# Five-finger robotic hand, right

**Who needs it, and why**
- A firm that rents robot arms and humanoids to laboratories, trade fairs and pilot lines. Its customers want a hand that handles objects made for people.
- Each hand gets a new user every few weeks, is knocked about, and is checked between rentals.

**What it must do**
- Each finger curls by itself. The thumb curls, and swings 90° from beside the palm to face the fingers.
- Every motion, end to end and empty: 0.8 s at most.
- A straight fingertip presses with 0.45 kg, the thumb with 1.0 kg.
- With the power off, a straight finger holds 80 N on its lower half, or 30 N on its tip, pushed backward.
- A knock on the back of a straight finger must not load its drive. The finger then returns by itself.

**Size and mass**
- At most 225 mm from mounting face to fingertip; palm at most 95 mm wide.
- At most 580 g.

**What it connects to**
- The arm offers one four-core cable, 4 mm thick: 24 V at up to 2 A (48 W), and RS485. Everything else is inside the hand.
- The arm's adapter has a spigot for a 31.5 mm socket, and a 3 mm dowel 20 mm from the centre, opposite the cable.
- Four radial M3 screws hold it, 45° from the cable and 4.3 mm above the mounting face.

**Where it works**
- Indoors, dry and dusty, −10 to 40 °C.
- Pressing anywhere on the outside must not trap skin or covering in moving parts.

**Service**
- The thumb comes off with hand tools, without opening the palm.

**Business**
- 1,500 hands a year.
- Factory cost: €1,100 at most.

# The design

**Holding is harder than gripping**

A straight fingertip has to press with only 4.4 N, but it must hold 30 N with the power off. Ordinary gears would need a brake on every axis, which costs length, mass and money. I want drives that lock themselves: screws for the curling motions, and a worm for the thumb's swing.

Everything must be inside the hand, so motors in the forearm with tendons are out. Motors in the fingers don't fit either: a 10 mm gear motor with encoder is 41 mm long, and the lower finger segments are 29 to 36 mm between joints. The four finger drives therefore lie side by side in the palm. With a limit of 95 mm, that leaves little more than 20 mm for each, and 10 mm motors suit it.

Each motor turns an M4 screw, whose bronze nut pulls the lower segment down through a 19 mm connector. The nut travels 19 mm for 78° at the knuckle, which is 27 turns. At 24,000/10 = 2,400 rpm that takes 0.68 s. A 0.5 mm pitch would take 0.95 s, too slow. The 0.7 mm pitch still locks: 0.7/(π × 3.55) × cos 30° = 0.054, and greased steel on bronze has a friction of about 0.1 at rest.

The tip segment has no motor. A coupling link crosses from behind the knuckle to the palm side of the middle joint, and curls the tip as the knuckle bends. A second motor per finger would give freer poses, but neither the palm nor the cost aim has room for it. The link has its price. Because the tip turns faster than the knuckle, a load on the pad of the straight middle finger acts on an effective lever of 130 mm, against 13 mm at the nut.

Pressing: 2.2 mN m × 10 × 0.8 = 18 mN m at the screw. Times 2π/0.7 mm and a screw efficiency of about 0.33, that is 52 N on the nut, and 52 × 13/130 = 5.2 N at the tip. Holding: 30 N becomes 30 × 130/13 = 300 N on the screw. A miniature thrust bearing with a static rating of 640 N takes this, and the motor feels none of it.

**Folding the drives above the thumb's motor**

In line with its screw, the middle finger's motor would end about 11 mm above the mounting face, inside the socket for the arm's spigot. It would also cross the thumb's rotation motor, which lies over the wrist. Stacked above that motor, the hand would grow to about 229 mm. I fold each motor back beside its screw and join them by two equal spur gears, 10 mm between centres. The hand is then 201 mm long.

**Fingers that give way**

The connector's pin doesn't sit in a round hole but at the lower end of a curved slot in the segment. A knock on the back folds the finger some 28° along the slot, and up to there the screw sees nothing. An extension spring in each finger brings it back. It also has to hold the finger open when the hand faces down. A stiffer spring would do that better but tire sooner, because a fist stretches it by almost 10 mm. I settle for 3.7 N open and 7.7 N in a fist on the long fingers.

**Two axes at the root of the thumb**

The thumb stands on a 6 mm spindle in two bushes, turned by a one-start worm and a 34-tooth bronze wheel: 22,500/30/34 = 22 rpm, or 90° in 0.68 s. The smallest hob available is too large to cut a throat round so small a worm. The helical teeth are hobbed straight through, and the hardened worm beds into them during running-in.

The curling drive rides inside the thumb. Its nut moves 7 mm, ten turns at 850 rpm, in 0.70 s. It pulls a long link anchored at the root and pushes a short one that bends the tip. For 9.8 N on the pad it needs 9.8 × 98/11.2 = 86 N with the thumb open, and less when bent. The motor gives 1.5 × 30 × 0.7 = 31.5 mN m, about 93 N at the nut. Opening is weaker, since that thrust runs on a plain bronze face.

Two screwed pins hold the thumb to its root. Once the sleeve is folded back and the lead unplugged, both come out from one side through holes in the silicone boot, so the palm stays shut.

**What is cast, milled and cut**

The palm frame is milled from 6061 aluminium. Each finger's bearing seats are bored at that finger's splay, and a casting would need the same boring as well as a die. Thumb frame, carrier and block are milled from 7075.

Finger segments and tips are die-cast zinc, chromed. Zinc fills 1.1 mm walls and small lugs accurately, so that little more than the pin bores is machined. Aluminium would be lighter; here I let cost win over mass. Index and ring share a lower segment, three fingers share a tip, and all four share brackets, connectors, nuts and screws. Links are cut from stainless sheet, connectors are metal injection moulded, and covers are moulded in PC-ABS. The four coupling links are of 17-7PH, bent soft, then hardened, and reamed only after that, because they grow a little in hardening.

Pads and skin are silicone, which stays soft at −10 °C and helps to keep dust out. No silicone lies directly over a gear: a steel shield covers the finger gears beside the thumb, and a moulded bowl surrounds the worm wheel.

**Leads, assembly and service**

One board under the back shell carries six motor bridges. Their limits add up to 4 × 0.67 + 0.39 + 0.51 = 3.6 A, so the controller holds the sum under 2 A. Motor current and encoders tell grip and stall, which saves force sensors. The moving thumb's lead is clamped at the root, with 64 mm free beyond the clamp.

The screw drives are built into the frame first, each with a shim chosen for 0.03 to 0.1 mm of play. The knuckle bridge follows, then the finished fingers, whose nuts are drawn in by turning the screws. Thumb root, board, wrist, covers and skin come next, and the thumb last. Finger pivots are closed by small screws, so that a spring can be replaced.

**Against the brief**

- Length and palm width: met, 201 mm of the 225 allowed and about 84 mm of 95.
- Mass: missed. I estimate 660 g, and the zinc fingers are a large part of it. Before release all zinc castings, the thumb's and the knuckle bridge included, must change to aluminium after all. That costs more machining, and mass, walls and lugs must be recalculated for the lighter, weaker metal. With today's walls, 146 g of zinc would become 59 g of aluminium, and the hand 573 g. The 7 g left will hardly do for thicker lugs, covers over the fingers' open slots, the board's components and the leads, so other pieces must be lightened too.
- Motion times: 0.68 to 0.70 s at the motors' free speed; with springs and friction, to be tested.
- Fingertip force: to be tested. By calculation the middle finger, the worst, reaches about 5 N after its spring's share, but friction in the nut's guide and the pins takes some of that margin.
- Thumb force: to be tested. At continuous torque the open thumb has under a tenth to spare, and the nut's friction on its rails can use that up; a short press can draw about twice the torque.
- 80 N on the lower half: to be tested. The middle finger's screw sees 80 × 19/13 = 117 N from a push on the middle of the segment, and about 215 N from one at the middle joint, both within its bearing's rating.
- 30 N on the tip: to be tested. Screw and bearing hold it. In ordinary stainless steel, which yields at about 230 MPa, I estimate that a corner of the middle finger's coupling link would yield from about 9 N. The other links share its section, and the fork and the tip's lugs leave no room for thicker sheet, so all four are hardened to a yield strength of at least 1,030 MPa. By calculation the corner then lasts to 9 × 1,030/230 = 40 N.
- Knock and return: the slot is there, but a knock that drives the pin to its far end still loads the screw. How hard a knock that takes has to be worked out, and the slot lengthened or its end cushioned to suit. The return is to be tested. Palm down, the middle finger's spring has only about 15 % in reserve after friction.
- Separate curling, swing of 90°, arm interface and thumb removal: met. Each finger has its own motor, and the stop slot in the worm wheel allows the 90°. The wrist has the 31.5 mm socket, the 3 mm dowel hole 20 mm from the centre and four M3 holes 4.3 mm up. Two pins free the thumb.
- Supply: 24 V and RS485 are planned on the cable's four cores, but the board's components aren't drawn yet; the 2 A limit rests on the controller's firmware and is to be tested.
- Temperature, dust and pressure on the covering: to be tested. Skin can still be trapped at the fingers: the lower segments have open slots nearly 9 mm wide at their base, where bracket and connector swing. These need covers, which the model lacks.
- Cost: not costed. Before release, parts and assembly must be priced for 1,500 hands a year against the €1,100 allowed. Self-locking drives, shared castings, sheet links and the absence of force sensors serve it.

Two more weak spots are mine: the worm wheel touches at points until it has bedded, which adds some play, how much has yet to be worked out, and the metal beside the thumb nut's thread is thin, only 0.6 mm towards the short link's slot. Thickening it moves that link's pin, so the thumb's linkage has to be worked out again. The model still has that thin metal and the zinc castings.

design.py (build123d, millimetres) builds the pieces and their assembly, and ends with product, the parts list, where each made piece names the folder of its shop programs. Its other words: bodies: what moves as one, the first standing still; joins: how the copies of a body hold; joints: a tree, each at 0 in the pose drawn; loops: pins that close a linkage; couples: gears, screws, belts and cables; springs: their two ends; cables: drawn only; order: each copy with the way it comes from, and how far; show: about six seconds of the product at work; stands: false if it is held, hung or bolted down; mounted: what a wall, door or bench holds; yearly: how many are made in a year; spec: the ratings, loads, sizes and flows of such a product; drives: what moves each axis; tools: tool points with their payload. Part 1 of 4:

FILE: design.py
"""Five-finger robot hand, right: six screw and worm drives, eleven joints, control board inside."""

import math
from bisect import bisect
from collections import namedtuple
from functools import cache
from itertools import accumulate

from build123d import *


# z runs from the wrist to the fingertips, x toward the little finger, y out of the palm.
# Pairs of numbers in a finger or in the thumb are (toward the palm side, along the limb).

# ---- Fits and small parts
RUN = 0.04  # play of a pin in a reamed eye
PRESS = 0.02  # interference of a hub or a bush
BOND = 0.02  # play of a seat that takes retaining compound
PIN, SMALL_PIN, PIN_GRIP = 2.5, 2.0, 0.02
TIGHT, SMALL_TIGHT = PIN - PIN_GRIP, SMALL_PIN - PIN_GRIP  # holes that the pins are pressed into
EYE, SMALL_EYE = 2.4, 1.9  # radius of the metal round them
PITCH = {1.6: 0.35, 2: 0.4, 2.5: 0.45, 3: 0.5, 4: 0.7, 8: 1.0, 10: 0.5}
FINE_PITCH = 0.35  # of the thumb's two screwed pins: cut to full depth, their threads' roots stay outside their shanks
CLEAR = {1.6: 1.8, 2: 2.2, 2.5: 2.8, 3: 3.4}
BEARING, THRUST = (4, 8, 2), (4, 9, 4)  # MR84 and F4-9M; the second carries a screw's working thrust, to 640 N static
SEAT_D, THRUST_SEAT_D, SHOULDER_D = BEARING[1] + BOND, THRUST[1] + BOND, 6.8  # the shoulder touches the outer ring only
PLAIN_WASHER, SCREW_BUSH = (4, 8, 0.5), (4, 8.5, 1.8)  # bronze: they carry a finger's and the thumb's screw the other way, 17 MPa at 30 N on the nail
END_PLAY, SCREW_PLAY, SHIM = 0.1, 0.05, (4, 8, 0.2)  # each screw's shim is chosen from 0.1 to 0.4 thick, to leave it 0.03 to 0.1 of play
PIVOT_HEAD, PIVOT_SEAT, PIVOT_SCREW = (4.2, 1.2), 4.8, (1.6, 3)
RIVET_HEAD, RIVET_FLARE = 3.2, 2.6  # of the coupling links' shoulder rivets, both at 90 degrees
RIVET_BORE, RIVET_DEEP, RIVET_TAIL = 1.4, 0.6, 0.13  # the hollow in their tails, as set, and how far a tail stands out before
CORNER = 1.6  # inside corners of milled pieces
LEAD_IN = 0.3
DRAFT = 0.02  # of plain walls, as a slope

# ---- Wrist
WRIST_D, WRIST_TOP_D, WRIST_H, WRIST_STRAIGHT = 49, 44, 18, 8
SOCKET_D, KEY_D, KEY_R, KEY_DEPTH = 31.5, 3, 20, 5  # takes the arm's plain spigot and, opposite the gland, its dowel
WRIST_FLOOR, WRIST_BORE = 3, 24
WRIST_POCKETS, POCKET_R, POCKET_W, POCKET_DEPTH = ((42, 138), (216, 238), (302, 324)), 18.8, 3.6, 9.5  # they lighten it, clear of the frame's feet and the gland
MOUNT_Z, MOUNT_SINK = 4.3, 6.3  # four countersunk M3 holes, 45 degrees from the gland
GLAND_Z, GLAND_FACE, GLAND_FLAT, GLAND_AF, GLAND_THREAD, GLAND_L = 10, 21, 15.6, 12, 8, 4.5
CABLE_D = 4
FOOT_SCREWS_Y, FOOT_PIN_L = (-5.5, 6), 6
SEAT_W, SEAT_DEPTH = 6, WRIST_H - WRIST_FLOOR  # the seats of those screws are slots, open to the socket

# ---- Palm. Rows: z, x from, x to, y from, y to, fullness behind, fullness in front, widest line, depth of the knuckle flutes
SEAM = 1.5
PALM_ROWS = (
    (18, -24.5, 24.5, -22.5, 22.5, 2.1, 2.1, SEAM, 0),
    (23, -29.5, 28.5, -22.2, 22.5, 2.3, 2.9, SEAM, 0),
    (30, -33.5, 32.5, -22.5, 22.5, 2.6, 3.8, SEAM, 0),
    (40, -37, 36, -22.6, 21.5, 2.9, 4.2, SEAM, 0),
    (60, -39.5, 39.5, -22, 17.5, 3.1, 4.5, SEAM, 0),
    (80, -40.5, 41.3, -20.6, 15.8, 3.2, 4.6, SEAM, 0.15),
    (95, -41, 42, -19.6, 14.8, 3.3, 4.6, SEAM, 0.45),
    (108, -41, 41.8, -19, 14.5, 3.4, 4.6, SEAM, 0.7),
    (117, -40.3, 41, -18.3, 14.5, 3.5, 4.6, SEAM, 0.8),
    (126, -38.5, 39, -17.3, 14.5, 3.5, 4.6, SEAM, 0.8),
)
FLUTE_PITCH = 20.5
SHELL_WALL, SKIN_WALL, COVER_WALL, GAP = 1.5, 0.9, 1.2, 0.1
SKIN_HEM = (0.7, 1.0)  # hooks behind the palm cover's rim: inward and thick
SHELL_EDGE = ((-0.1, 93), (-6, 88), (-9.3, 79), (-10, 68), (-10.2, 47), (-12.3, 39), (-17, 32), (-20.5, 29.6))  # from the side
OVALS, OVAL = ((-31, 108), (-9.3, 109.5), (10.5, 108), (31, 104.5)), (10, 4.2, 0.3)
DECK_Y, DECK_SLOPE, DECK_WALL = -17, 0.42, 1.4  # the bright deck falls toward the palm from this line
DECK_CREST = ((-52, 122.6), (-31, 122.6), (-21, 119.9), (-9.3, 123), (1.5, 120), (11, 121), (23, 116.3), (32, 117.6), (52, 117.6))
LEDGE_Z, LEDGE_FALL, LEDGE_LIP = 95, 0.07, 3.5  # top of the palm cover at x = 0, its fall toward the little finger, and the lip that the skin leaves bare
SKIN_RIBS_Z, SKIN_BUMPS_Z = (83.3, 88.3), range(37, 83, 5)
PALM_BUMPS_X, PALM_BUMPS_Z = range(-6, 31, 6), (66, 72, 78)
MOUND_AT, MOUND = (-20.5, 13.5, 39), (19.8, 12, 21)  # first fold of the skin round the thumb

# ---- Seams and guards
FIN, FIN_LAP = (2.2, 1), 3  # ribs of the back shell and of the palm cover, wide and thick, reach so far behind the cuff's edges
SHELL_FINS, COVER_FINS_Z = ((-10.1, 57), SHELL_EDGE[3], SHELL_EDGE[2]), (52, 70, 86)
TONGUES_Z, TONGUES_Y, TONGUE_T = ((59.5, 65.5), (70.5, 76.5)), (-12.6, -8.3), 1  # the cuff's tongues lie behind the shell's wall
SHIELD_T, SHIELD_SCREWS_Z, SHIELD_INSET = 0.5, 55.5, 0.7  # the second screw stands so far off its rib, over the middle finger's beam
GUARD_WALL, GUARD_TOP, GUARD_BRIM, GUARD_OPEN_X, GUARD_RIBS, GUARD_SCREW, GUARD_SEAT = 1, -10, 13.3, -21, (45, 90, 130), (2, -8.4), 2.2
GUARD_WINDOW = (-15.2, -14.5)  # the corner of the thumb's block shows through it, up to this y and z

# ---- Fingers. Knuckle x, y, z; splay; first segment; tip segment
Finger = namedtuple("Finger", "x y z splay first tip")
FINGERS = {
    "index": Finger(-30.2, -5.5, 116, -2, 33, 48.5),
    "middle": Finger(-9.3, -8, 119, 0, 36, 48.5),
    "ring": Finger(11.2, -8, 116, 3, 33, 48.5),
    "little": Finger(31.6, -5.5, 112, 5, 29, 35),
}
KNUCKLE_RANGE, FIRST_LEAN = 78, 11
HUB_R, EAR_R = 3.3, 3.8
FORK_BASE, FORK_TOP, TONGUE, ANCHOR_W = 8.9, 8.3, 6.2, 5.8  # inside widths of the first segment; the lugs of the tip and of the bracket
PIVOT_GRIP, BACK_NOTCH = 11.8, (5, 2.8)  # the notch in the back of the first segment: wide, deep
CRANK_R, CRANK_ANGLE, FOLD_ANGLE, FOLD_SLOT = 15.5, 35, 28, 2.8  # the drive pin's slot, in which the finger folds away
LINK_ANCHOR, TIP_PIN = (-3.5, 6.8), (5.4, 5.1)  # pins of the coupling link: on the bracket, on the tip segment
LINK_T, LINK_W, LINK_WEB, LINK_NECK = 0.8, 8, 4.2, 1.8
WEB_FROM_TIP, SPRING_FROM_TIP, SPRING_FROM_ANCHOR = (18, 5), 25, 8
SPRING_OFFSET = 0.3  # the spring's pin stands so far to the palm side of the link's middle, which keeps the coils off the first segment's back
SPRING_D, SPRING_LOOPS = 5.7, (2.2, 3.2)  # outside; inside of the loops for the link's pin and for the pivot, where the coils end short of the tip's ears
Coil = namedtuple("Coil", "wire turns tension")
COIL, SHORT_COIL = Coil(0.6, 23.5, 2.9), Coil(0.5, 18.5, 1.5)  # the long fingers' springs and the little finger's; initial tension in N
SPRING_SLOT, LUG_SLOT = 5.7, 3.1
CONNECTOR_L, CONNECTOR_T, CONNECTOR_HEAD = 19, 3, 8.4
PAD_BUMP_R, PAD_BUMP_H = 0.9, 0.45

# ---- Finger drives, from the knuckle
MODULE, GEAR_TEETH, GEAR_W, GEAR_BORE, GEAR_FLAT = 0.5, 20, 3, 3, 1.0
SCREW_D, SCREW_Y, SCREW_TIP, SCREW_COLLAR, COLLAR_T, SCREW_WAY = 4, 11, -34.6, 6, 0.8, 4.5
MOTOR_Y = SCREW_Y - MODULE * GEAR_TEETH
MOTOR_D, MOTOR_L, BUSH_D, BUSH_PITCH, BUSH_L = 10, 41, 8, 0.5, 7.8
MOTOR_NUT_D, MOTOR_NUT_T, MOTOR_NUT_SINK = 10, 2.2, 0.6
NUT, NUT_L, NUT_THREAD, NUT_TOP, NUT_SLOT = 7, 28.6, 7, 2.8, 3.4
BEAM, GUIDE, TOP_BEAM = (-67, -61), (-41.5, -33.5), (-19, -12)  # the nut's pin stays above the guide
THRUST_Z, WASHER_Z = BEAM[0] + 2.2, BEAM[1] - 0.7  # the steps in the beam that the thrust bearing and the plain washer lie against
COLLAR_Z, GEAR_Z = WASHER_Z + PLAIN_WASHER[2] + SCREW_PLAY, THRUST_Z - THRUST[2] - SHIM[2] - GEAR_W
GEAR_NUT = (5.5, 1.5)  # M3, thin: across flats, high
GUIDE_PLAY, GUIDE_WALL, GUIDE_MOUTH, NUT_LEAD_IN = 0.08, 1.3, 3.4, 0.5
BRACKET_W, BRACKET_FOOT, BRACKET_SCREWS = 8.7, (1, 4.4), 2.1
OVERRUN, STOP_REACH, BEAM_END = 0.2, 0.9, 6.6  # the nut meets the bracket so far past open, and so far over its edge; the outer beams end here

# ---- Palm frame and board
FINGER_PLUGS_X, THUMB_PLUGS_X, PLUG_Y = (-15, -5, 5, 15), (-18.5, 18.5), 1.5  # on the board's upper and lower edges
FRAME_BACK, FRAME_PADS, FRAME_TOP, RIB_FRONT = -12.3, -13.8, 107, 0
LEG_FRONT, LEG_W, LEG_TOP, FOOT_Y, FOOT_H = 4.2, 4.8, 42, (-8.5, 9), 7.5
BAY, GEAR_BAY, LEG_BAY, GEAR_BAY_Z = 7.3, 7.4, 5.9, -76  # half widths of the openings for one drive
BOARD_T, BOARD_W, BOARD_Z, BOARD_TAB = 1.0, 52, (30, 40, 80), 25
BOARD_SCREWS_Z, COVER_SCREWS, SHELL_SCREWS_Z, CUFF_SCREW_Z = (52, 70), ((0, 81), (2, 78), (2, 50)), (102.5, 61), 32.4
RIB_WAIST, COVER_HEADS = 1, 14.3  # where the lower shell screws and the cover screws bear

# ---- Thumb
THUMB_ROOT, THUMB_LEAN, THUMB_OPEN, THUMB_RANGE, THUMB_TURN = (-27, 28.7, 43), 15, 35, 35, 90
END_JOINT, END_PIN = (3.9, 67.3), (-6.6, 65.4)
COLLAR_SCREW, COLLAR_WALL, COLLAR_BEVEL = (-2.8, 47.4), 1.2, (0.6, 1.6)
COLLAR_ROWS = ((37, -10.6, 10.6, -14.7, 8.5, 3.2, 3.2, -3.1, 0), (50, -10.2, 10.2, -13.9, 8.2, 3.2, 3.2, -2.9, 0), (61.6, -10, 10, -13.6, 8, 3.2, 3.2, -2.8, 0))
SLEEVE_WALL = 1.1
SLEEVE_ROWS = (
    (0.7, -16.4, 16.4, -16.6, 16.6, 2, 2, 0, 0),
    (7, -15.8, 15.8, -18, 16.8, 2.2, 2.1, -0.6, 0),
    (20, -13.9, 13.9, -18.1, 14.8, 2.6, 2.4, -1.7, 0),
    (32, -12.3, 12.3, -16.4, 11.6, 3, 2.9, -2.6, 0),
    (37, -11.7, 11.7, -15.8, 9.7, 3.2, 3.2, -3.1, 0),
    (42, -11.5, 11.5, -15.5, 9.5, 3.2, 3.2, -3, 0),
)
THUMB_TIP_ROWS = (
    (61.5, -8.6, 8.6, -10.2, 7.2, 3, 3, -5.5, 0),
    (67, -9, 9, -10, 7.7, 3, 3, -5.5, 0),
    (73, -9, 9, -9.2, 8, 2.8, 2.7, -5.5, 0),
    (79, -8.6, 8.6, -8.7, 6.8, 2.6, 2.4, -5.5, 0),
    (90.5, -7.8, 7.8, -8.8, 4.8, 2.4, 2.2, -5.5, 0),
)
THUMB_TIP_DOME, PAD_START, THUMB_PIVOT_GRIP = 8, 72, 13.6
BOOT_R, BOOT_WALL, BOOT_FLOOR = 15.1, 1, -5  # the root boot is a ball round the crossing of the thumb's two axes
SOCKET_R, SOCKET_BACK, SOCKET_WALL, SOCKET_LIP = 17.4, 12.6, 1, 1.2  # the skin's socket for it; its flat back lies on the gear shield
SOCKET_BORE, SOCKET_KNEE = 24, -8  # from this x on, its floor falls away under the open thumb

# ---- Thumb drives
THUMB_MOTOR_D, THUMB_MOTOR_L, WORM_MOTOR_L, NOSE_D, NOSE_L, THUMB_SHAFT, THUMB_FLAT, SOCKET_L = 12, 30, 35, 10, 3, 2, 0.75, 3
THUMB_SCREW_Y, THUMB_MOTOR_Z, BARREL_L, THUMB_SCREW_TIP, THUMB_NUT_Z = -5, 34, 10.7, 59.5, 49.8
THUMB_NUT_W, THUMB_NUT_NECK, THUMB_NUT_L, RAILS = 10, 6.9, 6.4, (THUMB_SCREW_Y, 0.9)  # the nut's two heads ride under and over the frame's rails
THUMB_NUT_SKID, THUMB_OVERRUN = 7, 0.3  # the palm side's head reaches so much further toward the motor; the frame stops the nut so far past open
THUMB_NUT_PINS, CARRIER_PIN, CARRIER_LUG = (2.8, -9.6), (11.4, -1), 8
NEAR_EAR = 9.4  # the fork's ear on the open side is thicker, for the bend pin's thread
THUMB_FORK, THUMB_FRAME_W, THUMB_LUG, THUMB_LINK_T, THUMB_LINK_W, THUMB_LINK_BOW = 12.3, 15.8, 6, 2, 3, 1.3
CHEEKS_END, HOOD_HALF, HOOD_WALL, HOOD_ROWS = 30, 7, 2, ((9, 11.9, 13.5), (36.9, 7.5, 8.5))  # the hood over the long link: z, under and on its crown
WORM_MODULE, WHEEL_TEETH, WORM_D, WORM_L, WHEEL_W, WHEEL_Z = 0.6, 34, 7, 7.2, 5, -13.7
WORM_Y = -(WORM_MODULE * WHEEL_TEETH + WORM_D) / 2
WORM_LEAD = math.pi * WORM_MODULE
WORM_HELIX = math.degrees(math.atan(WORM_MODULE / WORM_D))
WORM_PHASE = 0.75  # of a turn: its groove meets a tooth
WORM_BUSH, END_BUSH, END_BUSH_X, WORM_ROOM = (4, 9, 2.5), (3, 5, 3), -4, 8.5  # bore, outside, length: one at each end of the worm
BLOCK_H, BLOCK_R, BLOCK_TAIL, BLOCK_SLOT, SLOT_R = 12, 6.8, 4, 5.4, 25
BLOCK_Z = (WHEEL_Z - BLOCK_H / 2, WHEEL_Z + BLOCK_H / 2)
TAIL_Y, TAIL_Z = (-26, -32.5), (-10.6, -16.8)  # two screws and two dowels, crosswise
BLOCK_FLANGE_R = GUARD_BRIM - SKIN_WALL - GUARD_WALL - GAP  # above the wheel and 0.5 outside its teeth, it backs the guard's brim
SPINDLE_BUSH, BUSH_FLANGE = (6, 8, 4), (12, 1)
SPINDLE_TOP, SPINDLE_PIN_Z, STUB_D, CAP_D, CAP_T = -2.2, -4.5, 4, 9, 0.8
WHEEL_AF, FLATS_PLAY = 4.5, 0.06  # across the flats in the wheel; retaining compound fills the play
SPINDLE_AF = WHEEL_AF - FLATS_PLAY
CARRIER_Z = BLOCK_Z[1] + BUSH_FLANGE[1]
STOP_R, STOP_ANGLE, STOP_SLOT = 6.2, -41, 2.2  # a pin in the block, in a slot of the worm wheel
LEAD_D, LEAD_X, LEAD_MOUTH, LEAD_SWEEP, LEAD_BOW = 1.5, -3.6, -14.3, 13.3, 6  # the bend motor's round lead: where it passes under the socket, the radius that it sweeps in the boot's floor, and that of its bow
LAND_SLOPE, LAND_R, LAND_END = 40, 6.4, 1.2  # the seat of its clamp, behind the worm: it falls away from the index finger's gears, so far from the worm's axis, and ends at this x
GROOVE_W, GROOVE_DEEP, GROOVE_R = 1.6, 1.2, 4  # the clamp squeezes the lead by a fifth in this groove, whose floor is rounded into the block's top
CLAMP_W, CLAMP_T, CLAMP_INSET, CLAMP_AT, CLAMP_SCREW = 6, 0.8, 2, (-1.1, -4.4), (1.6, 3)
PLUG, PLUG_AT = (3, 8, 10), (-5.5, 13.5)  # its plug on the thumb's frame


# ---- Where the limbs stand


def turned(p, degrees):
    """A point of a limb's plane, bent toward the palm side."""
    c, s = math.cos(math.radians(degrees)), math.sin(math.radians(degrees))
    return (p[0] * c + p[1] * s, p[1] * c - p[0] * s)


def lean(a, b):
    return math.degrees(math.atan2(b[0] - a[0], b[1] - a[1]))


def at(p, degrees=0):
    """A place in a limb's plane, leaning toward the palm side."""
    return Pos(0, *p) * Rot(-degrees, 0, 0)


def knuckle(f):
    return Pos(f.x, f.y, f.z) * Rot(0, f.splay, 0)


def spot(place, x=0, y=0, z=0):
    return tuple((place * Pos(x, y, z)).position)


def way(place, x=0, y=0, z=0):
    return tuple((place * Pos(x, y, z)).position - place.position)


def middle_joint(f):
    return turned((0, f.first), FIRST_LEAN)


def tip_lean(f):
    """The open tip segment's lean: the coupling link is as long as the first segment."""
    joint, arm = middle_joint(f), math.hypot(*TIP_PIN)
    span = math.dist(joint, LINK_ANCHOR)
    corner = math.degrees(math.acos((span**2 + arm**2 - f.first**2) / (2 * span * arm)))
    return lean(LINK_ANCHOR, joint) + 180 - corner - lean((0, 0), TIP_PIN)


def tip_place(f):
    return knuckle(f) * at(middle_joint(f), tip_lean(f))


def tip_pin(f):
    return tuple(a + b for a, b in zip(middle_joint(f), turned(TIP_PIN, tip_lean(f))))


def link_place(f):
    return knuckle(f) * at(LINK_ANCHOR, lean(LINK_ANCHOR, tip_pin(f)))


def spring_seat(length):
    """Where on a coupling link the spring's pin stands."""
    return (SPRING_OFFSET, max(length - SPRING_FROM_TIP, SPRING_FROM_ANCHOR))


def spring_pin(f):
    return tuple(a + b for a, b in zip(LINK_ANCHOR, turned(spring_seat(f.first), lean(LINK_ANCHOR, tip_pin(f)))))


def spring_place(f):
    return knuckle(f) * at(spring_pin(f), lean(spring_pin(f), middle_joint(f))) * Pos(0, 0, -SMALL_PIN / 2)


def spring_length(f):
    """Inside the loops, with the finger open."""
    return round(math.dist(spring_pin(f), middle_joint(f)) + (SMALL_PIN + PIN) / 2, 1)


def drive_pin(bend=0):
    return turned((0, CRANK_R), 90 - CRANK_ANGLE + FIRST_LEAN + bend)


def nut_pin(bend=0):
    y, z = drive_pin(bend)
    return (SCREW_Y, z - math.sqrt(CONNECTOR_L**2 - (y - SCREW_Y) ** 2))


def rib_x(k, z):
    """The middle of the frame's rib between finger k and the next, at that height."""
    pair = list(FINGERS.values())[k : k + 2]
    return sum(f.x + (z - f.z) * math.tan(math.radians(f.splay)) for f in pair) / 2


ROOT = Pos(*THUMB_ROOT) * Rot(-THUMB_LEAN, 0, 0)  # z is the thumb's rotation axis
CARRIER = ROOT * Rot(0, 0, -90)
THUMB = CARRIER * Rot(THUMB_OPEN, 0, 0)
ACROSS = Rot(0, 90, 0)  # lays a pin along x
LONG_LINK = (CARRIER_PIN, (THUMB_NUT_PINS[0], THUMB_NUT_Z))
SHORT_LINK = ((THUMB_NUT_PINS[1], THUMB_NUT_Z), END_PIN)
LEG_FACE = FINGERS["middle"].x - LEG_BAY  # the thumb block lies against it
FEET_X = (LEG_FACE - LEG_W / 2, rib_x(2, WRIST_H))
FOOT_SCREWS, FOOT_PINS = [(x, y) for x in FEET_X for y in FOOT_SCREWS_Y], [(x, sum(FOOT_SCREWS_Y) / 2) for x in FEET_X]
BLOCK_SCREWS, BLOCK_PINS = list(zip(TAIL_Y, TAIL_Z)), list(zip(TAIL_Y, TAIL_Z[::-1]))
BOARD_SCREWS = [(rib_x(k, z), z) for k in (0, 2) for z in BOARD_SCREWS_Z]
SHELL_SCREWS, LOW_SHELL_SCREWS = ([(rib_x(k, z), z) for k in (0, 2)] for z in SHELL_SCREWS_Z)
BOARD_FACE = FRAME_PADS - BOARD_T
CUFF_SCREWS = [(x, CUFF_SCREW_Z) for x in (LEG_FACE - LEG_W / 2, rib_x(2, CUFF_SCREW_Z))]
PALM_SCREWS = [(rib_x(k, z), z) for k, z in COVER_SCREWS]
SHIELD_SCREWS = [(rib_x(k, SHIELD_SCREWS_Z) - k * SHIELD_INSET, SHIELD_SCREWS_Z) for k in (0, 1)]
FRAME_FRONT = FINGERS["index"].y + SCREW_Y + THRUST[1] / 2 + GUIDE_WALL


DOWN, BACK, FRONT = Rot(180, 0, 0), (0, -1, 0), (0, 1, 0)

# ---- Sculpted bodies


def section(z, x0, x1, y0, y1, behind, before, mid, flute, draft, points):
    """An outline square to z: two superellipse halves that meet at y = mid and lean in from there by the draft."""
    x, half, edges = (x0 + x1) / 2, (x1 - x0) / 2, []
    for high, power in ((y1 - mid, before), (y0 - mid, behind)):
        inward = min(draft * abs(high), 0.6 * half)
        fine = []
        for k in range(401):
            t = k * math.pi / 400
            rise = abs(math.sin(t)) ** (2 / power) if 0 < k < 400 else 0
            across = x + (half - inward * rise) * math.copysign(abs(math.cos(t)) ** (2 / power), math.cos(t))
            wave = (across - FINGERS["middle"].x) / FLUTE_PITCH
            dip = flute * math.sin(math.pi * wave) ** 2 if high < 0 and -1 < wave < 2 else 0
            fine.append(Vector(across, mid + high * rise + dip, z))
        run = [0, *accumulate((b - a).length for a, b in zip(fine, fine[1:]))]
        steps = [(bisect(run, s := run[-1] * k / points) - 1, s) for k in range(1, points)]
        through = [fine[0], *(fine[i] + (fine[i + 1] - fine[i]) * ((s - run[i]) / (run[i + 1] - run[i])) for i, s in steps), fine[-1]]
        ends = [Vector(-inward, side * high, 0).normalized() * (run[-1] / points) for side in (1, -1)]
        edges.append(Edge.make_spline(through, ends, parameters=list(range(points + 1)), scale=False))
    return Wire(edges)


def evenly(rows, count):
    """Rows at even steps, on curves that pass through the given ones and never overshoot them."""
    steps = [math.hypot(b[0] - a[0], max(abs(v - u) for u, v in zip(a[1:5], b[1:5]))) for a, b in zip(rows, rows[1:])]
    rates = [[(v - u) / h for u, v in zip(a, b)] for a, b, h in zip(rows, rows[1:], steps)]
    slopes = [rates[0], *([2 * p * q / (p + q) if p * q > 0 else 0 for p, q in zip(a, b)] for a, b in zip(rates, rates[1:])), rates[-1]]
    out = []
    for i in range(count):
        s, k = i * sum(steps) / (count - 1), 0
        while k < len(steps) - 1 and s > steps[k]:
            s, k = s - steps[k], k + 1
        t, h = s / steps[k], steps[k]
        out.append([(1 + 2 * t) * (1 - t) ** 2 * a + t * (1 - t) ** 2 * h * p + t * t * (3 - 2 * t) * b + t * t * (t - 1) * h * q for a, b, p, q in zip(rows[k], rows[k + 1], slopes[k], slopes[k + 1])])
    return out


@cache
def body(rows, wall=0.0, dome=0.0, draft=1.5, points=12, count=16):
    """A smooth solid through rows. With a wall: the room inside it, which runs past the open ends. With a dome: closed round over that length."""
    rows = [list(r) for r in rows]
    if wall:
        near = [(rows[max(k - 1, 0)], rows[min(k + 1, len(rows) - 1)]) for k in range(len(rows))]
        rows = [[r[0], *(r[i] + wall * math.hypot(1, (b[i] - a[i]) / (b[0] - a[0])) * (1 if i % 2 else -1) for i in range(1, 5)), *r[5:]] for r, (a, b) in zip(rows, near)]
        rows[0] = [u - (v - u) * wall / (rows[1][0] - rows[0][0]) for u, v in zip(rows[0], rows[1])]
        rows[-1][0] += -wall if dome else wall
    if dome:
        z, x0, x1, y0, y1, behind, before, mid, flute = rows.pop()
        for f in (1, 0.99, 0.97, 0.93, 0.87, 0.8, 0.7, 0.6, 0.5, 0.4, 0.3, 0.2, 0.12):
            rows.append([z - (dome - wall) * (1 - math.sqrt(1 - f * f)), x0 * f, x1 * f, mid + (y0 - mid) * f, mid + (y1 - mid) * f, behind, before, mid, flute])
    return Solid.make_loft([section(*r, math.tan(math.radians(draft)), points) for r in evenly(rows, count)])


def palm(wall=0.0):
    return body(PALM_ROWS, wall, points=26, count=22)


def skin_at(solid, start, along):
    """A plane that touches the solid where a line from outside first meets it."""
    point, normal = min(solid.find_intersection_points(Axis(start, along)), key=lambda hit: (hit[0] - Vector(start)).length)
    upright = Vector(0, 0, 1) - normal * normal.Z
    return Plane(point, x_dir=upright, z_dir=normal)


def egg(centre, halves):
    """An ellipsoid."""
    x, y, z = halves
    return Pos(*centre) * Solid.make_sphere(1, Plane.YZ).transform_geometry(Matrix([[x, 0, 0, 0], [0, y, 0, 0], [0, 0, z, 0]]))


def slab(outline, width, taper=0):
    """A limb's side outline, carried across the limb."""
    with BuildPart() as part:
        extrude(Plane.YZ * outline, width / 2, both=True, taper=taper, dir=(1, 0, 0))
    return part.part


def shape(*corners):
    """A polygon; a corner with a third number is rounded to that radius."""
    with BuildSketch() as sketch:
        with BuildLine():
            Polyline(*(c[:2] for c in corners), close=True)
        make_face()
        for c in (c for c in corners if len(c) == 3):
            fillet(sketch.vertices().sort_by_distance((*c[:2], 0))[0], c[2])
    return sketch.sketch


def bar(a, ra, b, rb):
    """Two discs and the band that touches both."""
    heading, spread = math.atan2(b[1] - a[1], b[0] - a[0]), math.acos((ra - rb) / math.dist(a, b))
    on = lambda c, r, angle: (c[0] + r * math.cos(angle), c[1] + r * math.sin(angle))
    with BuildSketch() as sketch:
        with BuildLine():
            first = ThreePointArc(*(on(a, ra, heading + t) for t in (spread, math.pi, -spread)))
            second = ThreePointArc(*(on(b, rb, heading + t) for t in (-spread, 0, spread)))
            Line(first @ 1, second @ 0)
            Line(second @ 1, first @ 0)
        make_face()
    return sketch.sketch


def block(x, y, z):
    return Solid.make_box(x[1] - x[0], y[1] - y[0], z[1] - z[0], Plane((x[0], y[0], z[0])))


def pocket(x, y, z, radius=CORNER, taper=0):
    """A pocket along y, which narrows toward the back by the taper."""
    with BuildPart() as part:
        with BuildSketch(Plane.XZ.offset(-y[1])):
            with Locations((sum(x) / 2, sum(z) / 2)):
                RectangleRounded(abs(x[1] - x[0]), z[1] - z[0], radius)
        extrude(amount=y[1] - y[0], taper=taper)
    return part.part


def lathe(*profile):
    """A turned body along z, from (diameter, z) corners."""
    with BuildPart() as part:
        revolve(Plane.XZ * shape(*((d / 2, *rest) for d, *rest in profile)), Axis.Z)
    return part.part


# ---- Holes: drilled, reamed or tapped. The piece and its drill jig read the same list.

Bore = namedtuple("Bore", "at along d depth kind sink blind pitch", defaults=("drill", 0, False, None))
POINT, REAM_LEAD = 0.3, 2  # length of a drill's point, in diameters; how far it goes ahead of a reamer


def cutter(hole):
    """What the tools of that hole take out."""
    d, depth = hole.d, hole.depth
    if hole.kind == "tap":
        pitch = hole.pitch or PITCH[d]
        core, end = d - pitch, depth + 2 * pitch
        steps = [(d, depth), (core, depth), (core, end), (0, end + POINT * core)]
    elif hole.blind:
        steps = [(d, depth), (d, depth + REAM_LEAD - POINT * d), (0, depth + REAM_LEAD)]
    else:
        steps = [(d, depth), (0, depth + POINT * d * (hole.kind == "drill"))]
    mouth = [(hole.sink, 0), (d, (hole.sink - d) / 2)] if hole.sink else [(d, 0)]
    return Plane(hole.at, z_dir=hole.along).location * lathe((0, 0), *mouth, *steps)


def cutters(holes):
    return [cutter(hole) for hole in holes]


def cross(p, d, width, kind="ream", sink=0):
    """A pin hole across a limb."""
    return Bore((-width / 2, *p), (1, 0, 0), d, width + 0.5, kind, sink)


def placed(place, hole):
    return hole._replace(at=spot(place, *hole.at), along=way(place, *hole.along))


def flatted(d, flat):
    """A round section with one flat, toward +x."""
    with BuildSketch() as sketch:
        Circle(d / 2)
        with Locations((flat + d / 2, 0)):
            Rectangle(d, d, mode=Mode.SUBTRACT)
    return sketch.sketch


def teeth(module, count, backlash):
    """The outline of an involute gear, 20 degrees, with a tooth on +x."""
    pitch = module * count / 2
    base, root, tip = pitch * math.cos(math.radians(20)), pitch - 1.25 * module, pitch + module
    involute = lambda r: math.tan(math.acos(min(base / r, 1))) - math.acos(min(base / r, 1))
    half = lambda r: (math.pi * module / 2 - backlash) / (2 * pitch) + involute(pitch) - involute(r)
    on = lambda r, angle: (r * math.cos(angle), r * math.sin(angle))
    flank, edges = (root, pitch - 0.1 * module, tip), []
    for k in range(count):
        a, step = 2 * math.pi * k / count, 2 * math.pi / count
        edges += [
            Edge.make_three_point_arc(*(on(r, a - half(r)) for r in flank)),
            Edge.make_line(on(tip, a - half(tip)), on(tip, a + half(tip))),
            Edge.make_three_point_arc(*(on(r, a + half(r)) for r in flank[::-1])),
            Edge.make_line(on(root, a + half(root)), on(root, a + step - half(root))),
        ]
    return Face(Wire(edges))


# ---- Fingers


def first_rows(length):
    """The first segment lies on its side here: z, from the back, to the palm side, left, right."""
    rows = ((-4, -7, 15.5, 6), (2, -7.2, 16.4, 6.4), (8, -7.3, 16.9, 7.3), (0.45 * length, -6.9, 15, 6.7), (0.65 * length, -6.7, 12.9, 6.2), (length - 2, -6.8, 9.5, 6.7), (length + 5, -6.8, 8.5, 6.7))
    return tuple((z, back, front, -half, half, 3.6, 3.6, 0, 0) for z, back, front, half in rows)


def first_core(length, start=-6, end=6):
    """The passage through the first segment, with the slots at its base that the bracket and the connector swing in."""
    bridge, slot = 0.45 * length, 15
    with BuildPart() as part:
        for z in (start, length + end):
            with BuildSketch(Plane.XY.offset(z)):
                Rectangle(FORK_BASE + (FORK_TOP - FORK_BASE) * z / length, 60)
        loft()
        add(slab(shape((-11, start), (-10.5, slot), (-5.8, slot), (-5.4, length + end), (8, length + end), (12.6, bridge), (19, bridge), (19.5, start)), 12), mode=Mode.INTERSECT)
        for side in (1, -1):  # the corners behind the spring stay filled
            extrude(Plane.XY.offset(slot) * shape((side * 2.7, -6.2), (side * 4.8, -6.2), (side * 4.8, -4.1)), length, dir=(0, DRAFT, 1), mode=Mode.SUBTRACT)
    return part.part


def back_notch(length):
    """The spring's upper loop is held through it while the pivot goes in."""
    width, depth = BACK_NOTCH
    with BuildPart() as part:
        with BuildSketch(Plane.XZ.offset(EAR_R)):
            add(bar((0, length - depth + width / 2), width / 2, (0, length + 30), width / 2 + 30 * DRAFT))
        extrude(amount=8)
    return part.part


def first_casting(length):
    with BuildSketch() as side:
        add(shape((-9, 5.6), (-HUB_R, 3.6, 1.5), (-HUB_R, 0), (HUB_R, 0), (HUB_R, 2.4, 1.5), (9, 3.4, 12), (14.5, 5.6, 4), (18, 11), (18, 0.55 * length), (10.5, 0.66 * length, 6), (EAR_R, length - 3.5, 8), (EAR_R, length), (-3, length + 0.6), (-9, length + 0.2)))
        Circle(HUB_R)
        with Locations((0, length)):
            Circle(EAR_R)
    with BuildPart() as part:
        add(Rot(0, 0, 90) * body(first_rows(length)))
        add(slab(side.sketch, 16, taper=1), mode=Mode.INTERSECT)
        add([first_core(length), back_notch(length)], mode=Mode.SUBTRACT)
        with BuildSketch(Plane.YZ):
            SlotArc(Edge.make_circle(CRANK_R, start_angle=CRANK_ANGLE + math.degrees((FOLD_SLOT - PIN - RUN) / 2 / CRANK_R), end_angle=CRANK_ANGLE + FOLD_ANGLE), FOLD_SLOT)
        extrude(amount=10, both=True, mode=Mode.SUBTRACT)
        for face in (Plane.YZ.offset(PIVOT_GRIP / 2), Plane.ZY.offset(PIVOT_GRIP / 2)):
            add([Solid.make_cylinder(PIVOT_SEAT / 2, 2, face.shift_origin((face.origin.X, 0, z))) for z in (0, length)], mode=Mode.SUBTRACT)
    return part.part


def first_holes(length):
    return [cross((0, z), TIGHT, PIVOT_GRIP) for z in (0, length)]


def first_segment(length):
    with BuildPart() as part:
        add(first_casting(length))
        add(cutters(first_holes(length)), mode=Mode.SUBTRACT)
    return part.part


def make_first_finger_segment():
    return first_segment(FINGERS["index"].first)


def make_long_first_finger_segment():
    return first_segment(FINGERS["middle"].first)


def make_short_first_finger_segment():
    return first_segment(FINGERS["little"].first)


TIP_DOME, TIP_WALL, TIP_HEEL = 6, 1.1, 2.4
LUG_HEEL = ((0, TIP_HEEL - 0.1), (-5.4, TIP_HEEL))  # the lugs' underside, drafted from the parting
TIP_ROWS = {  # z, half width, back, palm side, widest line; the fixed bend is at the fourth row
    48.5: ((-1, 6.5, -6.1, 6, -1.5), (7, 6.7, -8.2, 6.2, -1.5), (15, 6.1, -10, 5.3, -2), (23, 5.8, -11.2, 3.4, -3), (29, 5.7, -10.4, 2.8, -2.8), (37, 5.5, -8.3, 3.2, -1.4), (48.5, 5.3, -6.8, 3.8, -0.2)),
    35: ((-1, 6.5, -6.1, 6, -1.5), (6, 6.6, -7.8, 6.2, -1.5), (11, 6.2, -8.9, 5.6, -1.8), (16, 5.8, -9.6, 4.4, -2.2), (20, 5.6, -9, 3.9, -2), (25, 5.4, -7.8, 3.7, -1.3), (35, 5.2, -6.6, 3.8, -0.2)),
}
TIP_BASE = ((-7.5, -0.6), (-3.2, 4.6), (7.5, 16))  # the slanted end of the pad, from the back to the palm side


def tip_body(length, wall=0.0):
    return body(tuple((z, -half, half, back, front, 2.6, 2.6, mid, 0) for z, half, back, front, mid in TIP_ROWS[length]), wall, TIP_DOME, count=30)


def tip_edge(length):
    """Where the metal back of the tip segment meets its pad, from the side."""
    rows = TIP_ROWS[length]
    return [(-14, TIP_HEEL + 0.3), (-5.6, TIP_HEEL), (-3.2, 7.5), *((mid - 0.7, z) for z, _, _, _, mid in rows[2:-1]), (rows[-1][4] - 0.7, length - TIP_DOME), (rows[-1][4] - 0.7, length + 3)]


def waisted(width, slope):
    """A wall of that width at y = 0. It grows by the slope away from the parting: toward the palm side, and below the heel toward the back too."""
    with BuildPart() as part:
        for reach, away in ((20, lambda y: y), (-20, abs)):
            extrude(Plane.XY.offset(TIP_HEEL) * shape(*((side * (width / 2 + slope * away(y)), y) for side in (1, -1) for y in (-12, 0, 12)[::side])), reach, dir=(0, 0, 1))
    return part.part


def tip_lugs():
    """Two lugs for the coupling link, and outside them two ears for the pivot; the spring swings between the ears."""
    with BuildSketch() as lug:
        add(shape(*LUG_HEEL[::-1], (TIP_PIN[0], TIP_PIN[1] - EYE), (6.8, 7), (2, 11.6), (-5.8, 11.9), (-5.8, TIP_HEEL + 0.1)))
        with Locations(TIP_PIN):
            Circle(EYE)
    with BuildSketch() as ear:
        add(bar((0, 0), EYE - GAP, (-3.6, TIP_HEEL + 1.2), 1.9))
        add(shape((EYE - GAP, 0), (1.8, 7.5), (-5.4, 9), (-5.4, TIP_HEEL + 1.2)))
    with BuildPart() as part:
        add(slab(ear.sketch, FORK_TOP) & waisted(FORK_TOP - 2 * GAP, -DRAFT))
        add(waisted(SPRING_SLOT, DRAFT), mode=Mode.SUBTRACT)
        add(slab(lug.sketch, TONGUE + 1) & waisted(TONGUE, -DRAFT))
        add(slab(shape((-8, -4), (10, -4), (10, 13), (-0.5, 4.4), (-3.5, TIP_HEEL), (-8, TIP_HEEL)), 2 * LUG_SLOT) & waisted(LUG_SLOT, DRAFT), mode=Mode.SUBTRACT)
    return part.part


def tip_hollow(length):
    """It keys the pad."""
    with BuildPart() as part:
        add(tip_body(length, TIP_WALL))
        add(slab(shape((-14, 12.3), (9, 11.5), (9, length + 3), (-14, length + 3)), 18), mode=Mode.INTERSECT)
    return part.part


@cache
def tip_back(length):
    """All that lies behind the edge of the metal, less the hollow."""
    with BuildPart() as part:
        add(slab(shape(*tip_edge(length), (-14, length + 3)), 20))
        add(tip_hollow(length), mode=Mode.SUBTRACT)
    return part.part


@cache
def tip_casting(length):
    with BuildPart() as part:
        add(tip_body(length))
        add(tip_back(length), mode=Mode.INTERSECT)
        add(tip_lugs())
    return part.part


TIP_HOLES = [cross((0, 0), PIN + RUN, FORK_TOP), cross(TIP_PIN, PIN + RUN, TONGUE)]


def tip_segment(length):
    with BuildPart() as part:
        add(tip_casting(length))
        add(cutters(TIP_HOLES), mode=Mode.SUBTRACT)
    return part.part


def bumps(solid, spots):
    """Grip bumps on the palm side, at (x, z)."""
    planes = [skin_at(solid, (x, 60, z), (0, -1, 0)) for x, z in spots]
    return [Solid.make_sphere(PAD_BUMP_R, Plane(p.offset(PAD_BUMP_H - PAD_BUMP_R).origin, x_dir=-p.z_dir, z_dir=p.x_dir)) for p in planes]


def pad_envelope(length):
    with BuildPart() as part:
        add(tip_body(length))
        add(slab(shape(*TIP_BASE, (12, 16), (12, length + 3), (-14, length + 3), (-14, -0.6)), 20), mode=Mode.INTERSECT)
        add(bumps(tip_body(length), [(x, length - 5.5 - 2.6 * k) for x in (-2.4, 0, 2.4) for k in range(round(length / 7))]))
    return part.part


def pad(length):
    with BuildPart() as part:
        add(pad_envelope(length))
        add(tip_back(length), mode=Mode.SUBTRACT)
        add(tip_lugs(), mode=Mode.SUBTRACT)
    return part.part


def make_finger_tip():
    return tip_segment(FINGERS["index"].tip)


def make_short_finger_tip():
    return tip_segment(FINGERS["little"].tip)


def make_finger_pad():
    return pad(FINGERS["index"].tip)


def make_short_finger_pad():
    return pad(FINGERS["little"].tip)


def link_side(length):
    """One cheek of the coupling link, up to where its bend begins."""
    web = [length - back for back in WEB_FROM_TIP]
    with BuildSketch() as side:
        add(shape((-EYE, 0), (EYE, 0), (EYE, web[0] - 2.5), (LINK_WEB - 2 * LINK_T, web[0] - 0.8), (LINK_WEB - 2 * LINK_T, web[1] + 0.8), (EYE, length - 1.5), (EYE, length), (-EYE, length), (-LINK_NECK, length - 3), (-LINK_NECK, web[0] + 3), (-EYE, web[0] - 1)))
        with Locations((0, 0), (0, length)):
            Circle(EYE)
    return side.sketch


def link_holes(length):
    """A rivet's shank slips through one cheek, and its tail through the other; the two holes are reamed in line and countersunk."""
    heads = [Bore((LINK_W / 2, 0, z), (-1, 0, 0), PIN + RUN, LINK_T + 0.5, "ream", RIVET_HEAD) for z in (0, length)]
    return [*heads, *(cross((0, z), SMALL_PIN + RUN, LINK_W, sink=RIVET_FLARE + GAP) for z in (0, length)), cross(spring_seat(length), SMALL_TIGHT, LINK_W)]


def coupling_link(length):
    """A channel of sheet from the knuckle bracket to the tip segment, bent soft, hardened to condition TH1050, and only then reamed."""
    inner, bend = LINK_W / 2 - LINK_T, LINK_WEB - 2 * LINK_T
    with BuildPart() as part:
        for x in (inner, -LINK_W / 2):
            extrude(Plane.YZ.offset(x) * link_side(length), LINK_T, dir=(1, 0, 0))
        with BuildSketch(Plane.XY.offset(length - WEB_FROM_TIP[0])):
            with Locations((0, bend - 2 * LINK_T)):
                RectangleRounded(LINK_W, 8 * LINK_T, 2 * LINK_T)
                RectangleRounded(2 * inner, 6 * LINK_T, LINK_T, mode=Mode.SUBTRACT)
            with Locations((0, bend)):
                Rectangle(LINK_W, 9, align=(Align.CENTER, Align.MAX), mode=Mode.SUBTRACT)
        extrude(amount=WEB_FROM_TIP[0] - WEB_FROM_TIP[1])
        add(cutters(link_holes(length)), mode=Mode.SUBTRACT)
    return part.part


def make_coupling_link():
    return coupling_link(FINGERS["index"].first)


def make_long_coupling_link():
    return coupling_link(FINGERS["middle"].first)


def make_short_coupling_link():
    return coupling_link(FINGERS["little"].first)


RIVET_SINK, FLARE_SINK = (RIVET_HEAD - PIN) / 2, (RIVET_FLARE + GAP - SMALL_PIN) / 2
RIVET_FLOOR = ((0, RIVET_DEEP + 0.2), (RIVET_BORE, RIVET_DEEP))
RIVET_BODY = ((SMALL_PIN, LINK_T), (PIN, LINK_T), (PIN, LINK_W - RIVET_SINK), (RIVET_HEAD, LINK_W), (0, LINK_W))


def make_link_pin():
    """A semi-tubular shoulder rivet, flush at both ends so that it passes into the fork. Its thin tail, at z = 0, is flared after fitting and clamps
    one cheek to the shoulder, which keeps the cheeks apart. The punch stops flush, at about 1.4 kN; the shank in the eye yields from 1.7 kN."""
    mouth = ((RIVET_BORE, FLARE_SINK), (RIVET_BORE + 2 * FLARE_SINK, 0))
    return lathe(*RIVET_FLOOR, *mouth, (RIVET_FLARE, 0), (RIVET_FLARE, GAP / 2), (SMALL_PIN, FLARE_SINK), *RIVET_BODY)


def return_spring(f, coil):
    """Its ends are coned down to two small loops, which are not drawn."""
    with BuildPart() as part:
        with BuildSketch():
            Circle(SPRING_D / 2)
            Circle(SPRING_D / 2 - coil.wire, mode=Mode.SUBTRACT)
        extrude(amount=spring_length(f))
    return part.part

def make_spring():
    """Pulls 3.7 N on the open finger, which holds it up palm down, and 7.7 N in a fist."""
    return return_spring(FINGERS["index"], COIL)


def make_short_spring():
    """Pulls 2.2 N on the open little finger, and 4.6 N in a fist."""
    return return_spring(FINGERS["little"], SHORT_COIL)


def pivot_profile(grip):
    """The head bears at z = 0. The shank is longer than the grip, so that its screw seats on it and leaves the fork free."""
    (head, high), end = PIVOT_HEAD, -grip - GAP
    return ((0, high), (head - high, high), (head, high / 2), (head, 0), (PIN, 0), (PIN, end + 0.2), (PIN - 0.2, end), (0, end))


def pivot_hole(grip):
    return Bore((0, 0, -grip - GAP), (0, 0, 1), PIVOT_SCREW[0], PIVOT_SCREW[1] + 0.6, "tap")


def pivot(grip):
    """Pressed through both ears of a fork; a screw in its end is its second head."""
    with BuildPart() as part:
        add(lathe(*pivot_profile(grip)))
        add(cutter(pivot_hole(grip)), mode=Mode.SUBTRACT)
    return part.part


def make_finger_pivot():
    return pivot(PIVOT_GRIP)


def make_thumb_pivot():
    return pivot(THUMB_PIVOT_GRIP)


def bracket_outlines():
    """The knuckle bracket from the side: its full-width foot with the knuckle's boss and the nut's stop, and the narrow tongue above."""
    rear, (seat, front) = -HUB_R, BRACKET_FOOT
    reach, stop = SCREW_Y - NUT / 2 + STOP_REACH, nut_pin()[1] + NUT_TOP + OVERRUN
    with BuildSketch() as foot:
        add(shape((rear, TOP_BEAM[1], 0.5), (seat, TOP_BEAM[1]), (seat, TOP_BEAM[0], 0.5), (front, TOP_BEAM[0], 0.5), (front, stop, 1), (reach, stop), (reach, stop + 2, 1), (EYE, -4, 3), (EYE, 0), (-EYE, 0), (-EYE, -6, 3), (rear, -9, 3)))
        Circle(EYE)
    with BuildSketch() as whole:
        add(foot.sketch)
        add(bar((0, 0), HUB_R, LINK_ANCHOR, EYE))
    return foot.sketch, whole.sketch


BRACKET_HOLES = [
    cross((0, 0), PIN + RUN, BRACKET_W),
    cross(LINK_ANCHOR, PIN + RUN, ANCHOR_W),
    *(Bore((x, BRACKET_FOOT[1], sum(TOP_BEAM) / 2), (0, -1, 0), 2, 4.3, "tap") for x in (-BRACKET_SCREWS, BRACKET_SCREWS)),
]


def make_knuckle_bracket():
    foot, whole = bracket_outlines()
    with BuildPart() as part:
        add(slab(foot, BRACKET_W))
        add(slab(whole, ANCHOR_W))
        add(cutters(BRACKET_HOLES), mode=Mode.SUBTRACT)
    return part.part


CONNECTOR_HOLES = [cross((0, 0), PIN + RUN, CONNECTOR_T), cross((0, CONNECTOR_L), TIGHT, CONNECTOR_HEAD)]


def connector_blank():
    with BuildPart() as part:
        add(slab(bar((0, 0), EYE, (0, CONNECTOR_L), EYE - 0.6), CONNECTOR_T))
        with Locations((0, 0, CONNECTOR_L)):
            Cylinder(EYE, CONNECTOR_HEAD, rotation=(0, 90, 0))
    return part.part


def make_connector():
    with BuildPart() as part:
        add(connector_blank())
        add(cutters(CONNECTOR_HOLES), mode=Mode.SUBTRACT)
    return part.part


# ---- Finger drives

NUT_HOLES = [
    cross((0, 0), TIGHT, NUT),
    Bore((0, 0, NUT_TOP), (0, 0, -1), SCREW_D + 0.2, NUT_TOP + NUT_L - NUT_THREAD),
    Bore((0, 0, -NUT_L), (0, 0, 1), SCREW_D, NUT_THREAD + 1.5, "tap"),
]


def nut_blank():
    with BuildPart() as part:
        add(block((-NUT / 2, NUT / 2), (-NUT / 2, NUT / 2), (-NUT_L, NUT_TOP)))
        add(block((-CONNECTOR_T / 2 - GAP / 2, CONNECTOR_T / 2 + GAP / 2), (-NUT, NUT), (-NUT_SLOT, NUT)), mode=Mode.SUBTRACT)
    return part.part


def make_nut():
    """A square push rod, threaded at its lower end, with a clevis for the connector."""
    with BuildPart() as part:
        add(nut_blank())
        chamfer(part.edges().group_by(Axis.Z)[0], NUT_LEAD_IN)
        add(cutters(NUT_HOLES), mode=Mode.SUBTRACT)
    return part.part


RELIEF_D, RELIEF_L, JOURNAL = 3.1, 1.2, BEARING[0] - BOND
SCREW_END, GEAR_SHOULDER, RELIEF = GEAR_Z - GEAR_NUT[1] - 0.8, GEAR_Z + GEAR_W, (COLLAR_Z + COLLAR_T + RELIEF_L, COLLAR_Z + COLLAR_T)
END_THREAD = GEAR_Z + PITCH[GEAR_BORE]  # M3 runs out under the gear
SCREW_PROFILE = (
    (0, SCREW_TIP), (SCREW_D - 1, SCREW_TIP), (SCREW_D, SCREW_TIP - 0.5), (SCREW_D, RELIEF[0]), (RELIEF_D, RELIEF[0]), (RELIEF_D, RELIEF[1]), (SCREW_COLLAR, RELIEF[1]),
    (SCREW_COLLAR, COLLAR_Z), (JOURNAL, COLLAR_Z), (JOURNAL, GEAR_SHOULDER + 0.2), (JOURNAL - 0.2, GEAR_SHOULDER), (GEAR_BORE, GEAR_SHOULDER),
    (GEAR_BORE, SCREW_END + 0.4), (GEAR_BORE - 0.8, SCREW_END), (0, SCREW_END),
)


def make_lead_screw():
    """M4, held both ways across the beam: the gear, clamped to its shoulder by a nut, pulls on the thrust bearing, and the collar pushes on the plain washer."""
    with BuildPart() as part:
        add(lathe(*SCREW_PROFILE))
        add(block((GEAR_FLAT, 5), (-5, 5), (SCREW_END - 1, GEAR_SHOULDER)), mode=Mode.SUBTRACT)
    return part.part


BACKLASH, MESH = 0.04, 90 + 180 / GEAR_TEETH  # the motor's gear stands so far round


def gear_outlines():
    return teeth(MODULE, GEAR_TEETH, BACKLASH), flatted(GEAR_BORE + RUN, GEAR_FLAT + RUN / 2)


def make_spur_gear():
    """The flat carries the torque; a nut keeps it on a screw, and oil-tolerant retaining compound on a motor's shaft. It is oiled against rust."""
    rim, bore = gear_outlines()
    with BuildPart() as part:
        extrude(rim, GEAR_W, dir=(0, 0, 1))
        extrude(bore, GEAR_W, dir=(0, 0, 1), mode=Mode.SUBTRACT)
    return part.part


def make_finger_motor():
    """Planetary gearhead with a threaded bush, coreless motor and encoder; the mounting face is z = 0."""
    d, bore = MOTOR_D, GEAR_BORE + RUN
    return lathe((bore, -BUSH_L), (BUSH_D, -BUSH_L), (BUSH_D, 0), (d, 0), (d, 12), (d - 0.4, 12), (d - 0.4, 12.4), (d, 12.4), (d, MOTOR_L - 3.6), (d - 0.6, MOTOR_L - 3.6), (d - 0.6, MOTOR_L), (0, MOTOR_L), (0, 6), (bore, 6))


def make_motor_nut():
    """Its rim sits in a counterbore, which sets the gears' centres; a tubular pin wrench drives it from the wrist's end."""
    with BuildPart() as part:
        add(ring(BUSH_D, MOTOR_NUT_D, MOTOR_NUT_T))
        Box(MOTOR_NUT_D + 1, 1.2, 0.7, align=(Align.CENTER, Align.CENTER, Align.MIN), mode=Mode.SUBTRACT)
    return part.part


def make_finger_motor_shaft():
    end = GEAR_Z - BEAM[1] - 0.2
    with BuildPart() as part:
        add(lathe((0, 5.95), (GEAR_BORE, 5.95), (GEAR_BORE, end + 0.2), (GEAR_BORE - 0.4, end), (0, end)))
        add(block((GEAR_FLAT, 5), (-5, 5), (end - 1, GEAR_Z + GEAR_W - BEAM[1])), mode=Mode.SUBTRACT)
    return part.part


def ring(bore, outside, width):
    return lathe((bore, 0), (outside, 0), (outside, width), (bore, width))


def inner_ring(bore, outside, width):
    race = bore + 0.32 * (outside - bore)
    return lathe((bore, 0), (race, 0), (race, 0.25 * width), (race + 1, 0.25 * width), (race + 1, 0.75 * width), (race, 0.75 * width), (race, width), (bore, width))


def outer_ring(bore, outside, width):
    race, lip = bore + 0.32 * (outside - bore) + RUN, outside - 0.34 * (outside - bore)
    low, high = 0.25 * width - 0.02, 0.75 * width + 0.02
    return lathe((lip, 0), (outside, 0), (outside, width), (lip, width), (lip, width - 0.2), (race, width - 0.2), (race, high), (race + 1, high), (race + 1, low), (race, low), (race, 0.2), (lip, 0.2))


def make_inner_ring():
    return inner_ring(*BEARING)


def make_outer_ring():
    return outer_ring(*BEARING)


def make_housing_washer():
    """The standing half of a thrust bearing, with the ball cage; its back is z = 0."""
    bore, outside, high = THRUST
    washer, cage = 0.3 * high, 0.7 * high - 0.02
    return lathe((bore + 0.2, 0), (outside, 0), (outside, washer), (outside - 0.4, washer), (outside - 0.4, cage), (bore + 0.2, cage))


def make_shaft_washer():
    bore, outside, high = THRUST
    return lathe((bore, 0.7 * high), (outside - 0.2, 0.7 * high), (outside - 0.2, high), (bore, high))


def make_plain_washer():
    bore, outside, thick = PLAIN_WASHER
    return ring(bore + GAP, outside, thick)


def make_shim():
    return ring(*SHIM)


# ---- Thumb

BLOCK_FACE = LEG_FACE - THUMB_ROOT[0]
MOTOR_FACE_X = BLOCK_FACE + BLOCK_TAIL
WORM_PLACE = Pos(MOTOR_FACE_X, WORM_Y, WHEEL_Z) * Rot(0, -90, 0)
BEND_PLACE = Pos(0, THUMB_SCREW_Y, THUMB_MOTOR_Z)
LAND_PLACE = Pos(0, WORM_Y, WHEEL_Z) * Rot(LAND_SLOPE, 0, 0) * Pos(0, 0, LAND_R)
CLAMP_PLACE = LAND_PLACE * Pos(*CLAMP_AT)

# From the face that a thumb motor is screwed against
NOSE_THREAD, SHAFT_END = NOSE_L - 0.8, NOSE_L + GAP
NOSE_STEPS = ((NOSE_D, NOSE_THREAD + PITCH[NOSE_D]), (NOSE_D - PITCH[NOSE_D], NOSE_THREAD + 2.6 * PITCH[NOSE_D]))  # tapped, and drilled on for the tap
WORM_BUSH_SEAT, END_BUSH_MOUTH = SHAFT_END + WORM_BUSH[2], MOTOR_FACE_X - END_BUSH_X
END_BUSH_SEAT = END_BUSH_MOUTH + END_BUSH[2]
THRUST_END = NOSE_L + THRUST[2]
THUMB_COLLAR = (THRUST_END + SHIM[2], THRUST_END + SHIM[2] + COLLAR_T)
BUSH_START = THUMB_COLLAR[1] + SCREW_PLAY
SEAT_END = BUSH_START + SCREW_BUSH[2]
WORM_STEPS = (*NOSE_STEPS, (WORM_BUSH[1] - PRESS, WORM_BUSH_SEAT), (WORM_ROOM, END_BUSH_MOUTH), (END_BUSH[1] - PRESS, END_BUSH_SEAT), (END_BUSH[0] + 0.5, END_BUSH_SEAT + 1))
BEND_STEPS = ((THUMB_MOTOR_D + GAP, 0), *NOSE_STEPS, (THRUST_SEAT_D, THUMB_COLLAR[0] + 0.2), (SCREW_BUSH[1] - 2 * PRESS, SEAT_END), (SCREW_WAY, BARREL_L + 3))


def stepped(steps, start):
    """A bore along z, from its diameters and the z at which each ends."""
    starts = [start, *(end for _, end in steps)]
    return lathe((0, start), *(corner for (d, end), begin in zip(steps, starts) for corner in ((d, begin), (d, end))), (0, starts[-1]))


BLOCK_HOLES = [
    Bore((MOTOR_FACE_X - WORM_BUSH_SEAT - WHEEL_W / 2 + GAP, -BLOCK_R, WHEEL_Z), (0, -1, 0), WHEEL_W, 4),  # takes out the feather edge between the wheel's slot and the worm's room
    Bore((*GUARD_SCREW, BLOCK_Z[0]), (0, 0, 1), 2, (BLOCK_H - BLOCK_SLOT) / 2 + 1, "tap"),
    placed(CLAMP_PLACE, Bore((0, 0, 0), (0, 0, -1), CLAMP_SCREW[0], CLAMP_SCREW[1] - CLAMP_T + 0.55, "tap")),
    *(Bore((BLOCK_FACE, y, z), (1, 0, 0), 2.5, BLOCK_TAIL + 1.2, "tap") for y, z in BLOCK_SCREWS),
    *(Bore((BLOCK_FACE, y, z), (1, 0, 0), TIGHT, BLOCK_TAIL + 0.5, "ream") for y, z in BLOCK_PINS),
    placed(Rot(0, 0, STOP_ANGLE), Bore((STOP_R, 0, BLOCK_Z[1]), (0, 0, -1), SMALL_TIGHT, BLOCK_H + 0.5, "ream")),
]
SPINDLE_SEAT = Bore((0, 0, BLOCK_Z[1]), (0, 0, -1), SPINDLE_BUSH[1] - PRESS, BLOCK_H + 0.5, "ream", SPINDLE_BUSH[1] + 2 * LEAD_IN)
SLOT_Y = SLOT_R - WORM_MODULE * (WHEEL_TEETH + 2) / 2 - 0.2  # centre of the arc that is the floor of the wheel's slot
BLOCK_END = END_BUSH_X - END_BUSH[2] - 0.8
BLOCK_ROUNDS = ((END_BUSH_X - 1.2, END_BUSH[1] + 3.6, BLOCK_R + 1), (3, BLOCK_H, WORM_Y))  # up to this x, the diameter round the worm, and the y that its flanks run on to
BLOCK_FLANGE_Z = (WHEEL_Z + BLOCK_SLOT / 2, WHEEL_Z + BLOCK_ROUNDS[0][1] / 2)


def block_outline():
    near, far, tail = WORM_Y + BLOCK_H / 2, WORM_Y - BLOCK_H / 2, TAIL_Y[1] - 3
    with BuildSketch() as outline:
        add(bar((0, 0), BLOCK_R, (BLOCK_FACE - 3, near - 3), 3))
        add(shape((0, 0), (-BLOCK_R, 0), (BLOCK_END, near), (BLOCK_END, far), (BLOCK_FACE, far, CORNER), (BLOCK_FACE, tail), (MOTOR_FACE_X, tail), (MOTOR_FACE_X, near), (BLOCK_FACE - 4, near)))
    return outline.sketch


def flange_outline():
    with BuildSketch() as outline:
        add(block_outline())
        Circle(BLOCK_FLANGE_R)
        fillet([v for v in outline.vertices() if v.Y < -GAP and math.isclose(math.hypot(v.X, v.Y), BLOCK_FLANGE_R, abs_tol=0.001)], CORNER)
    return outline.sketch
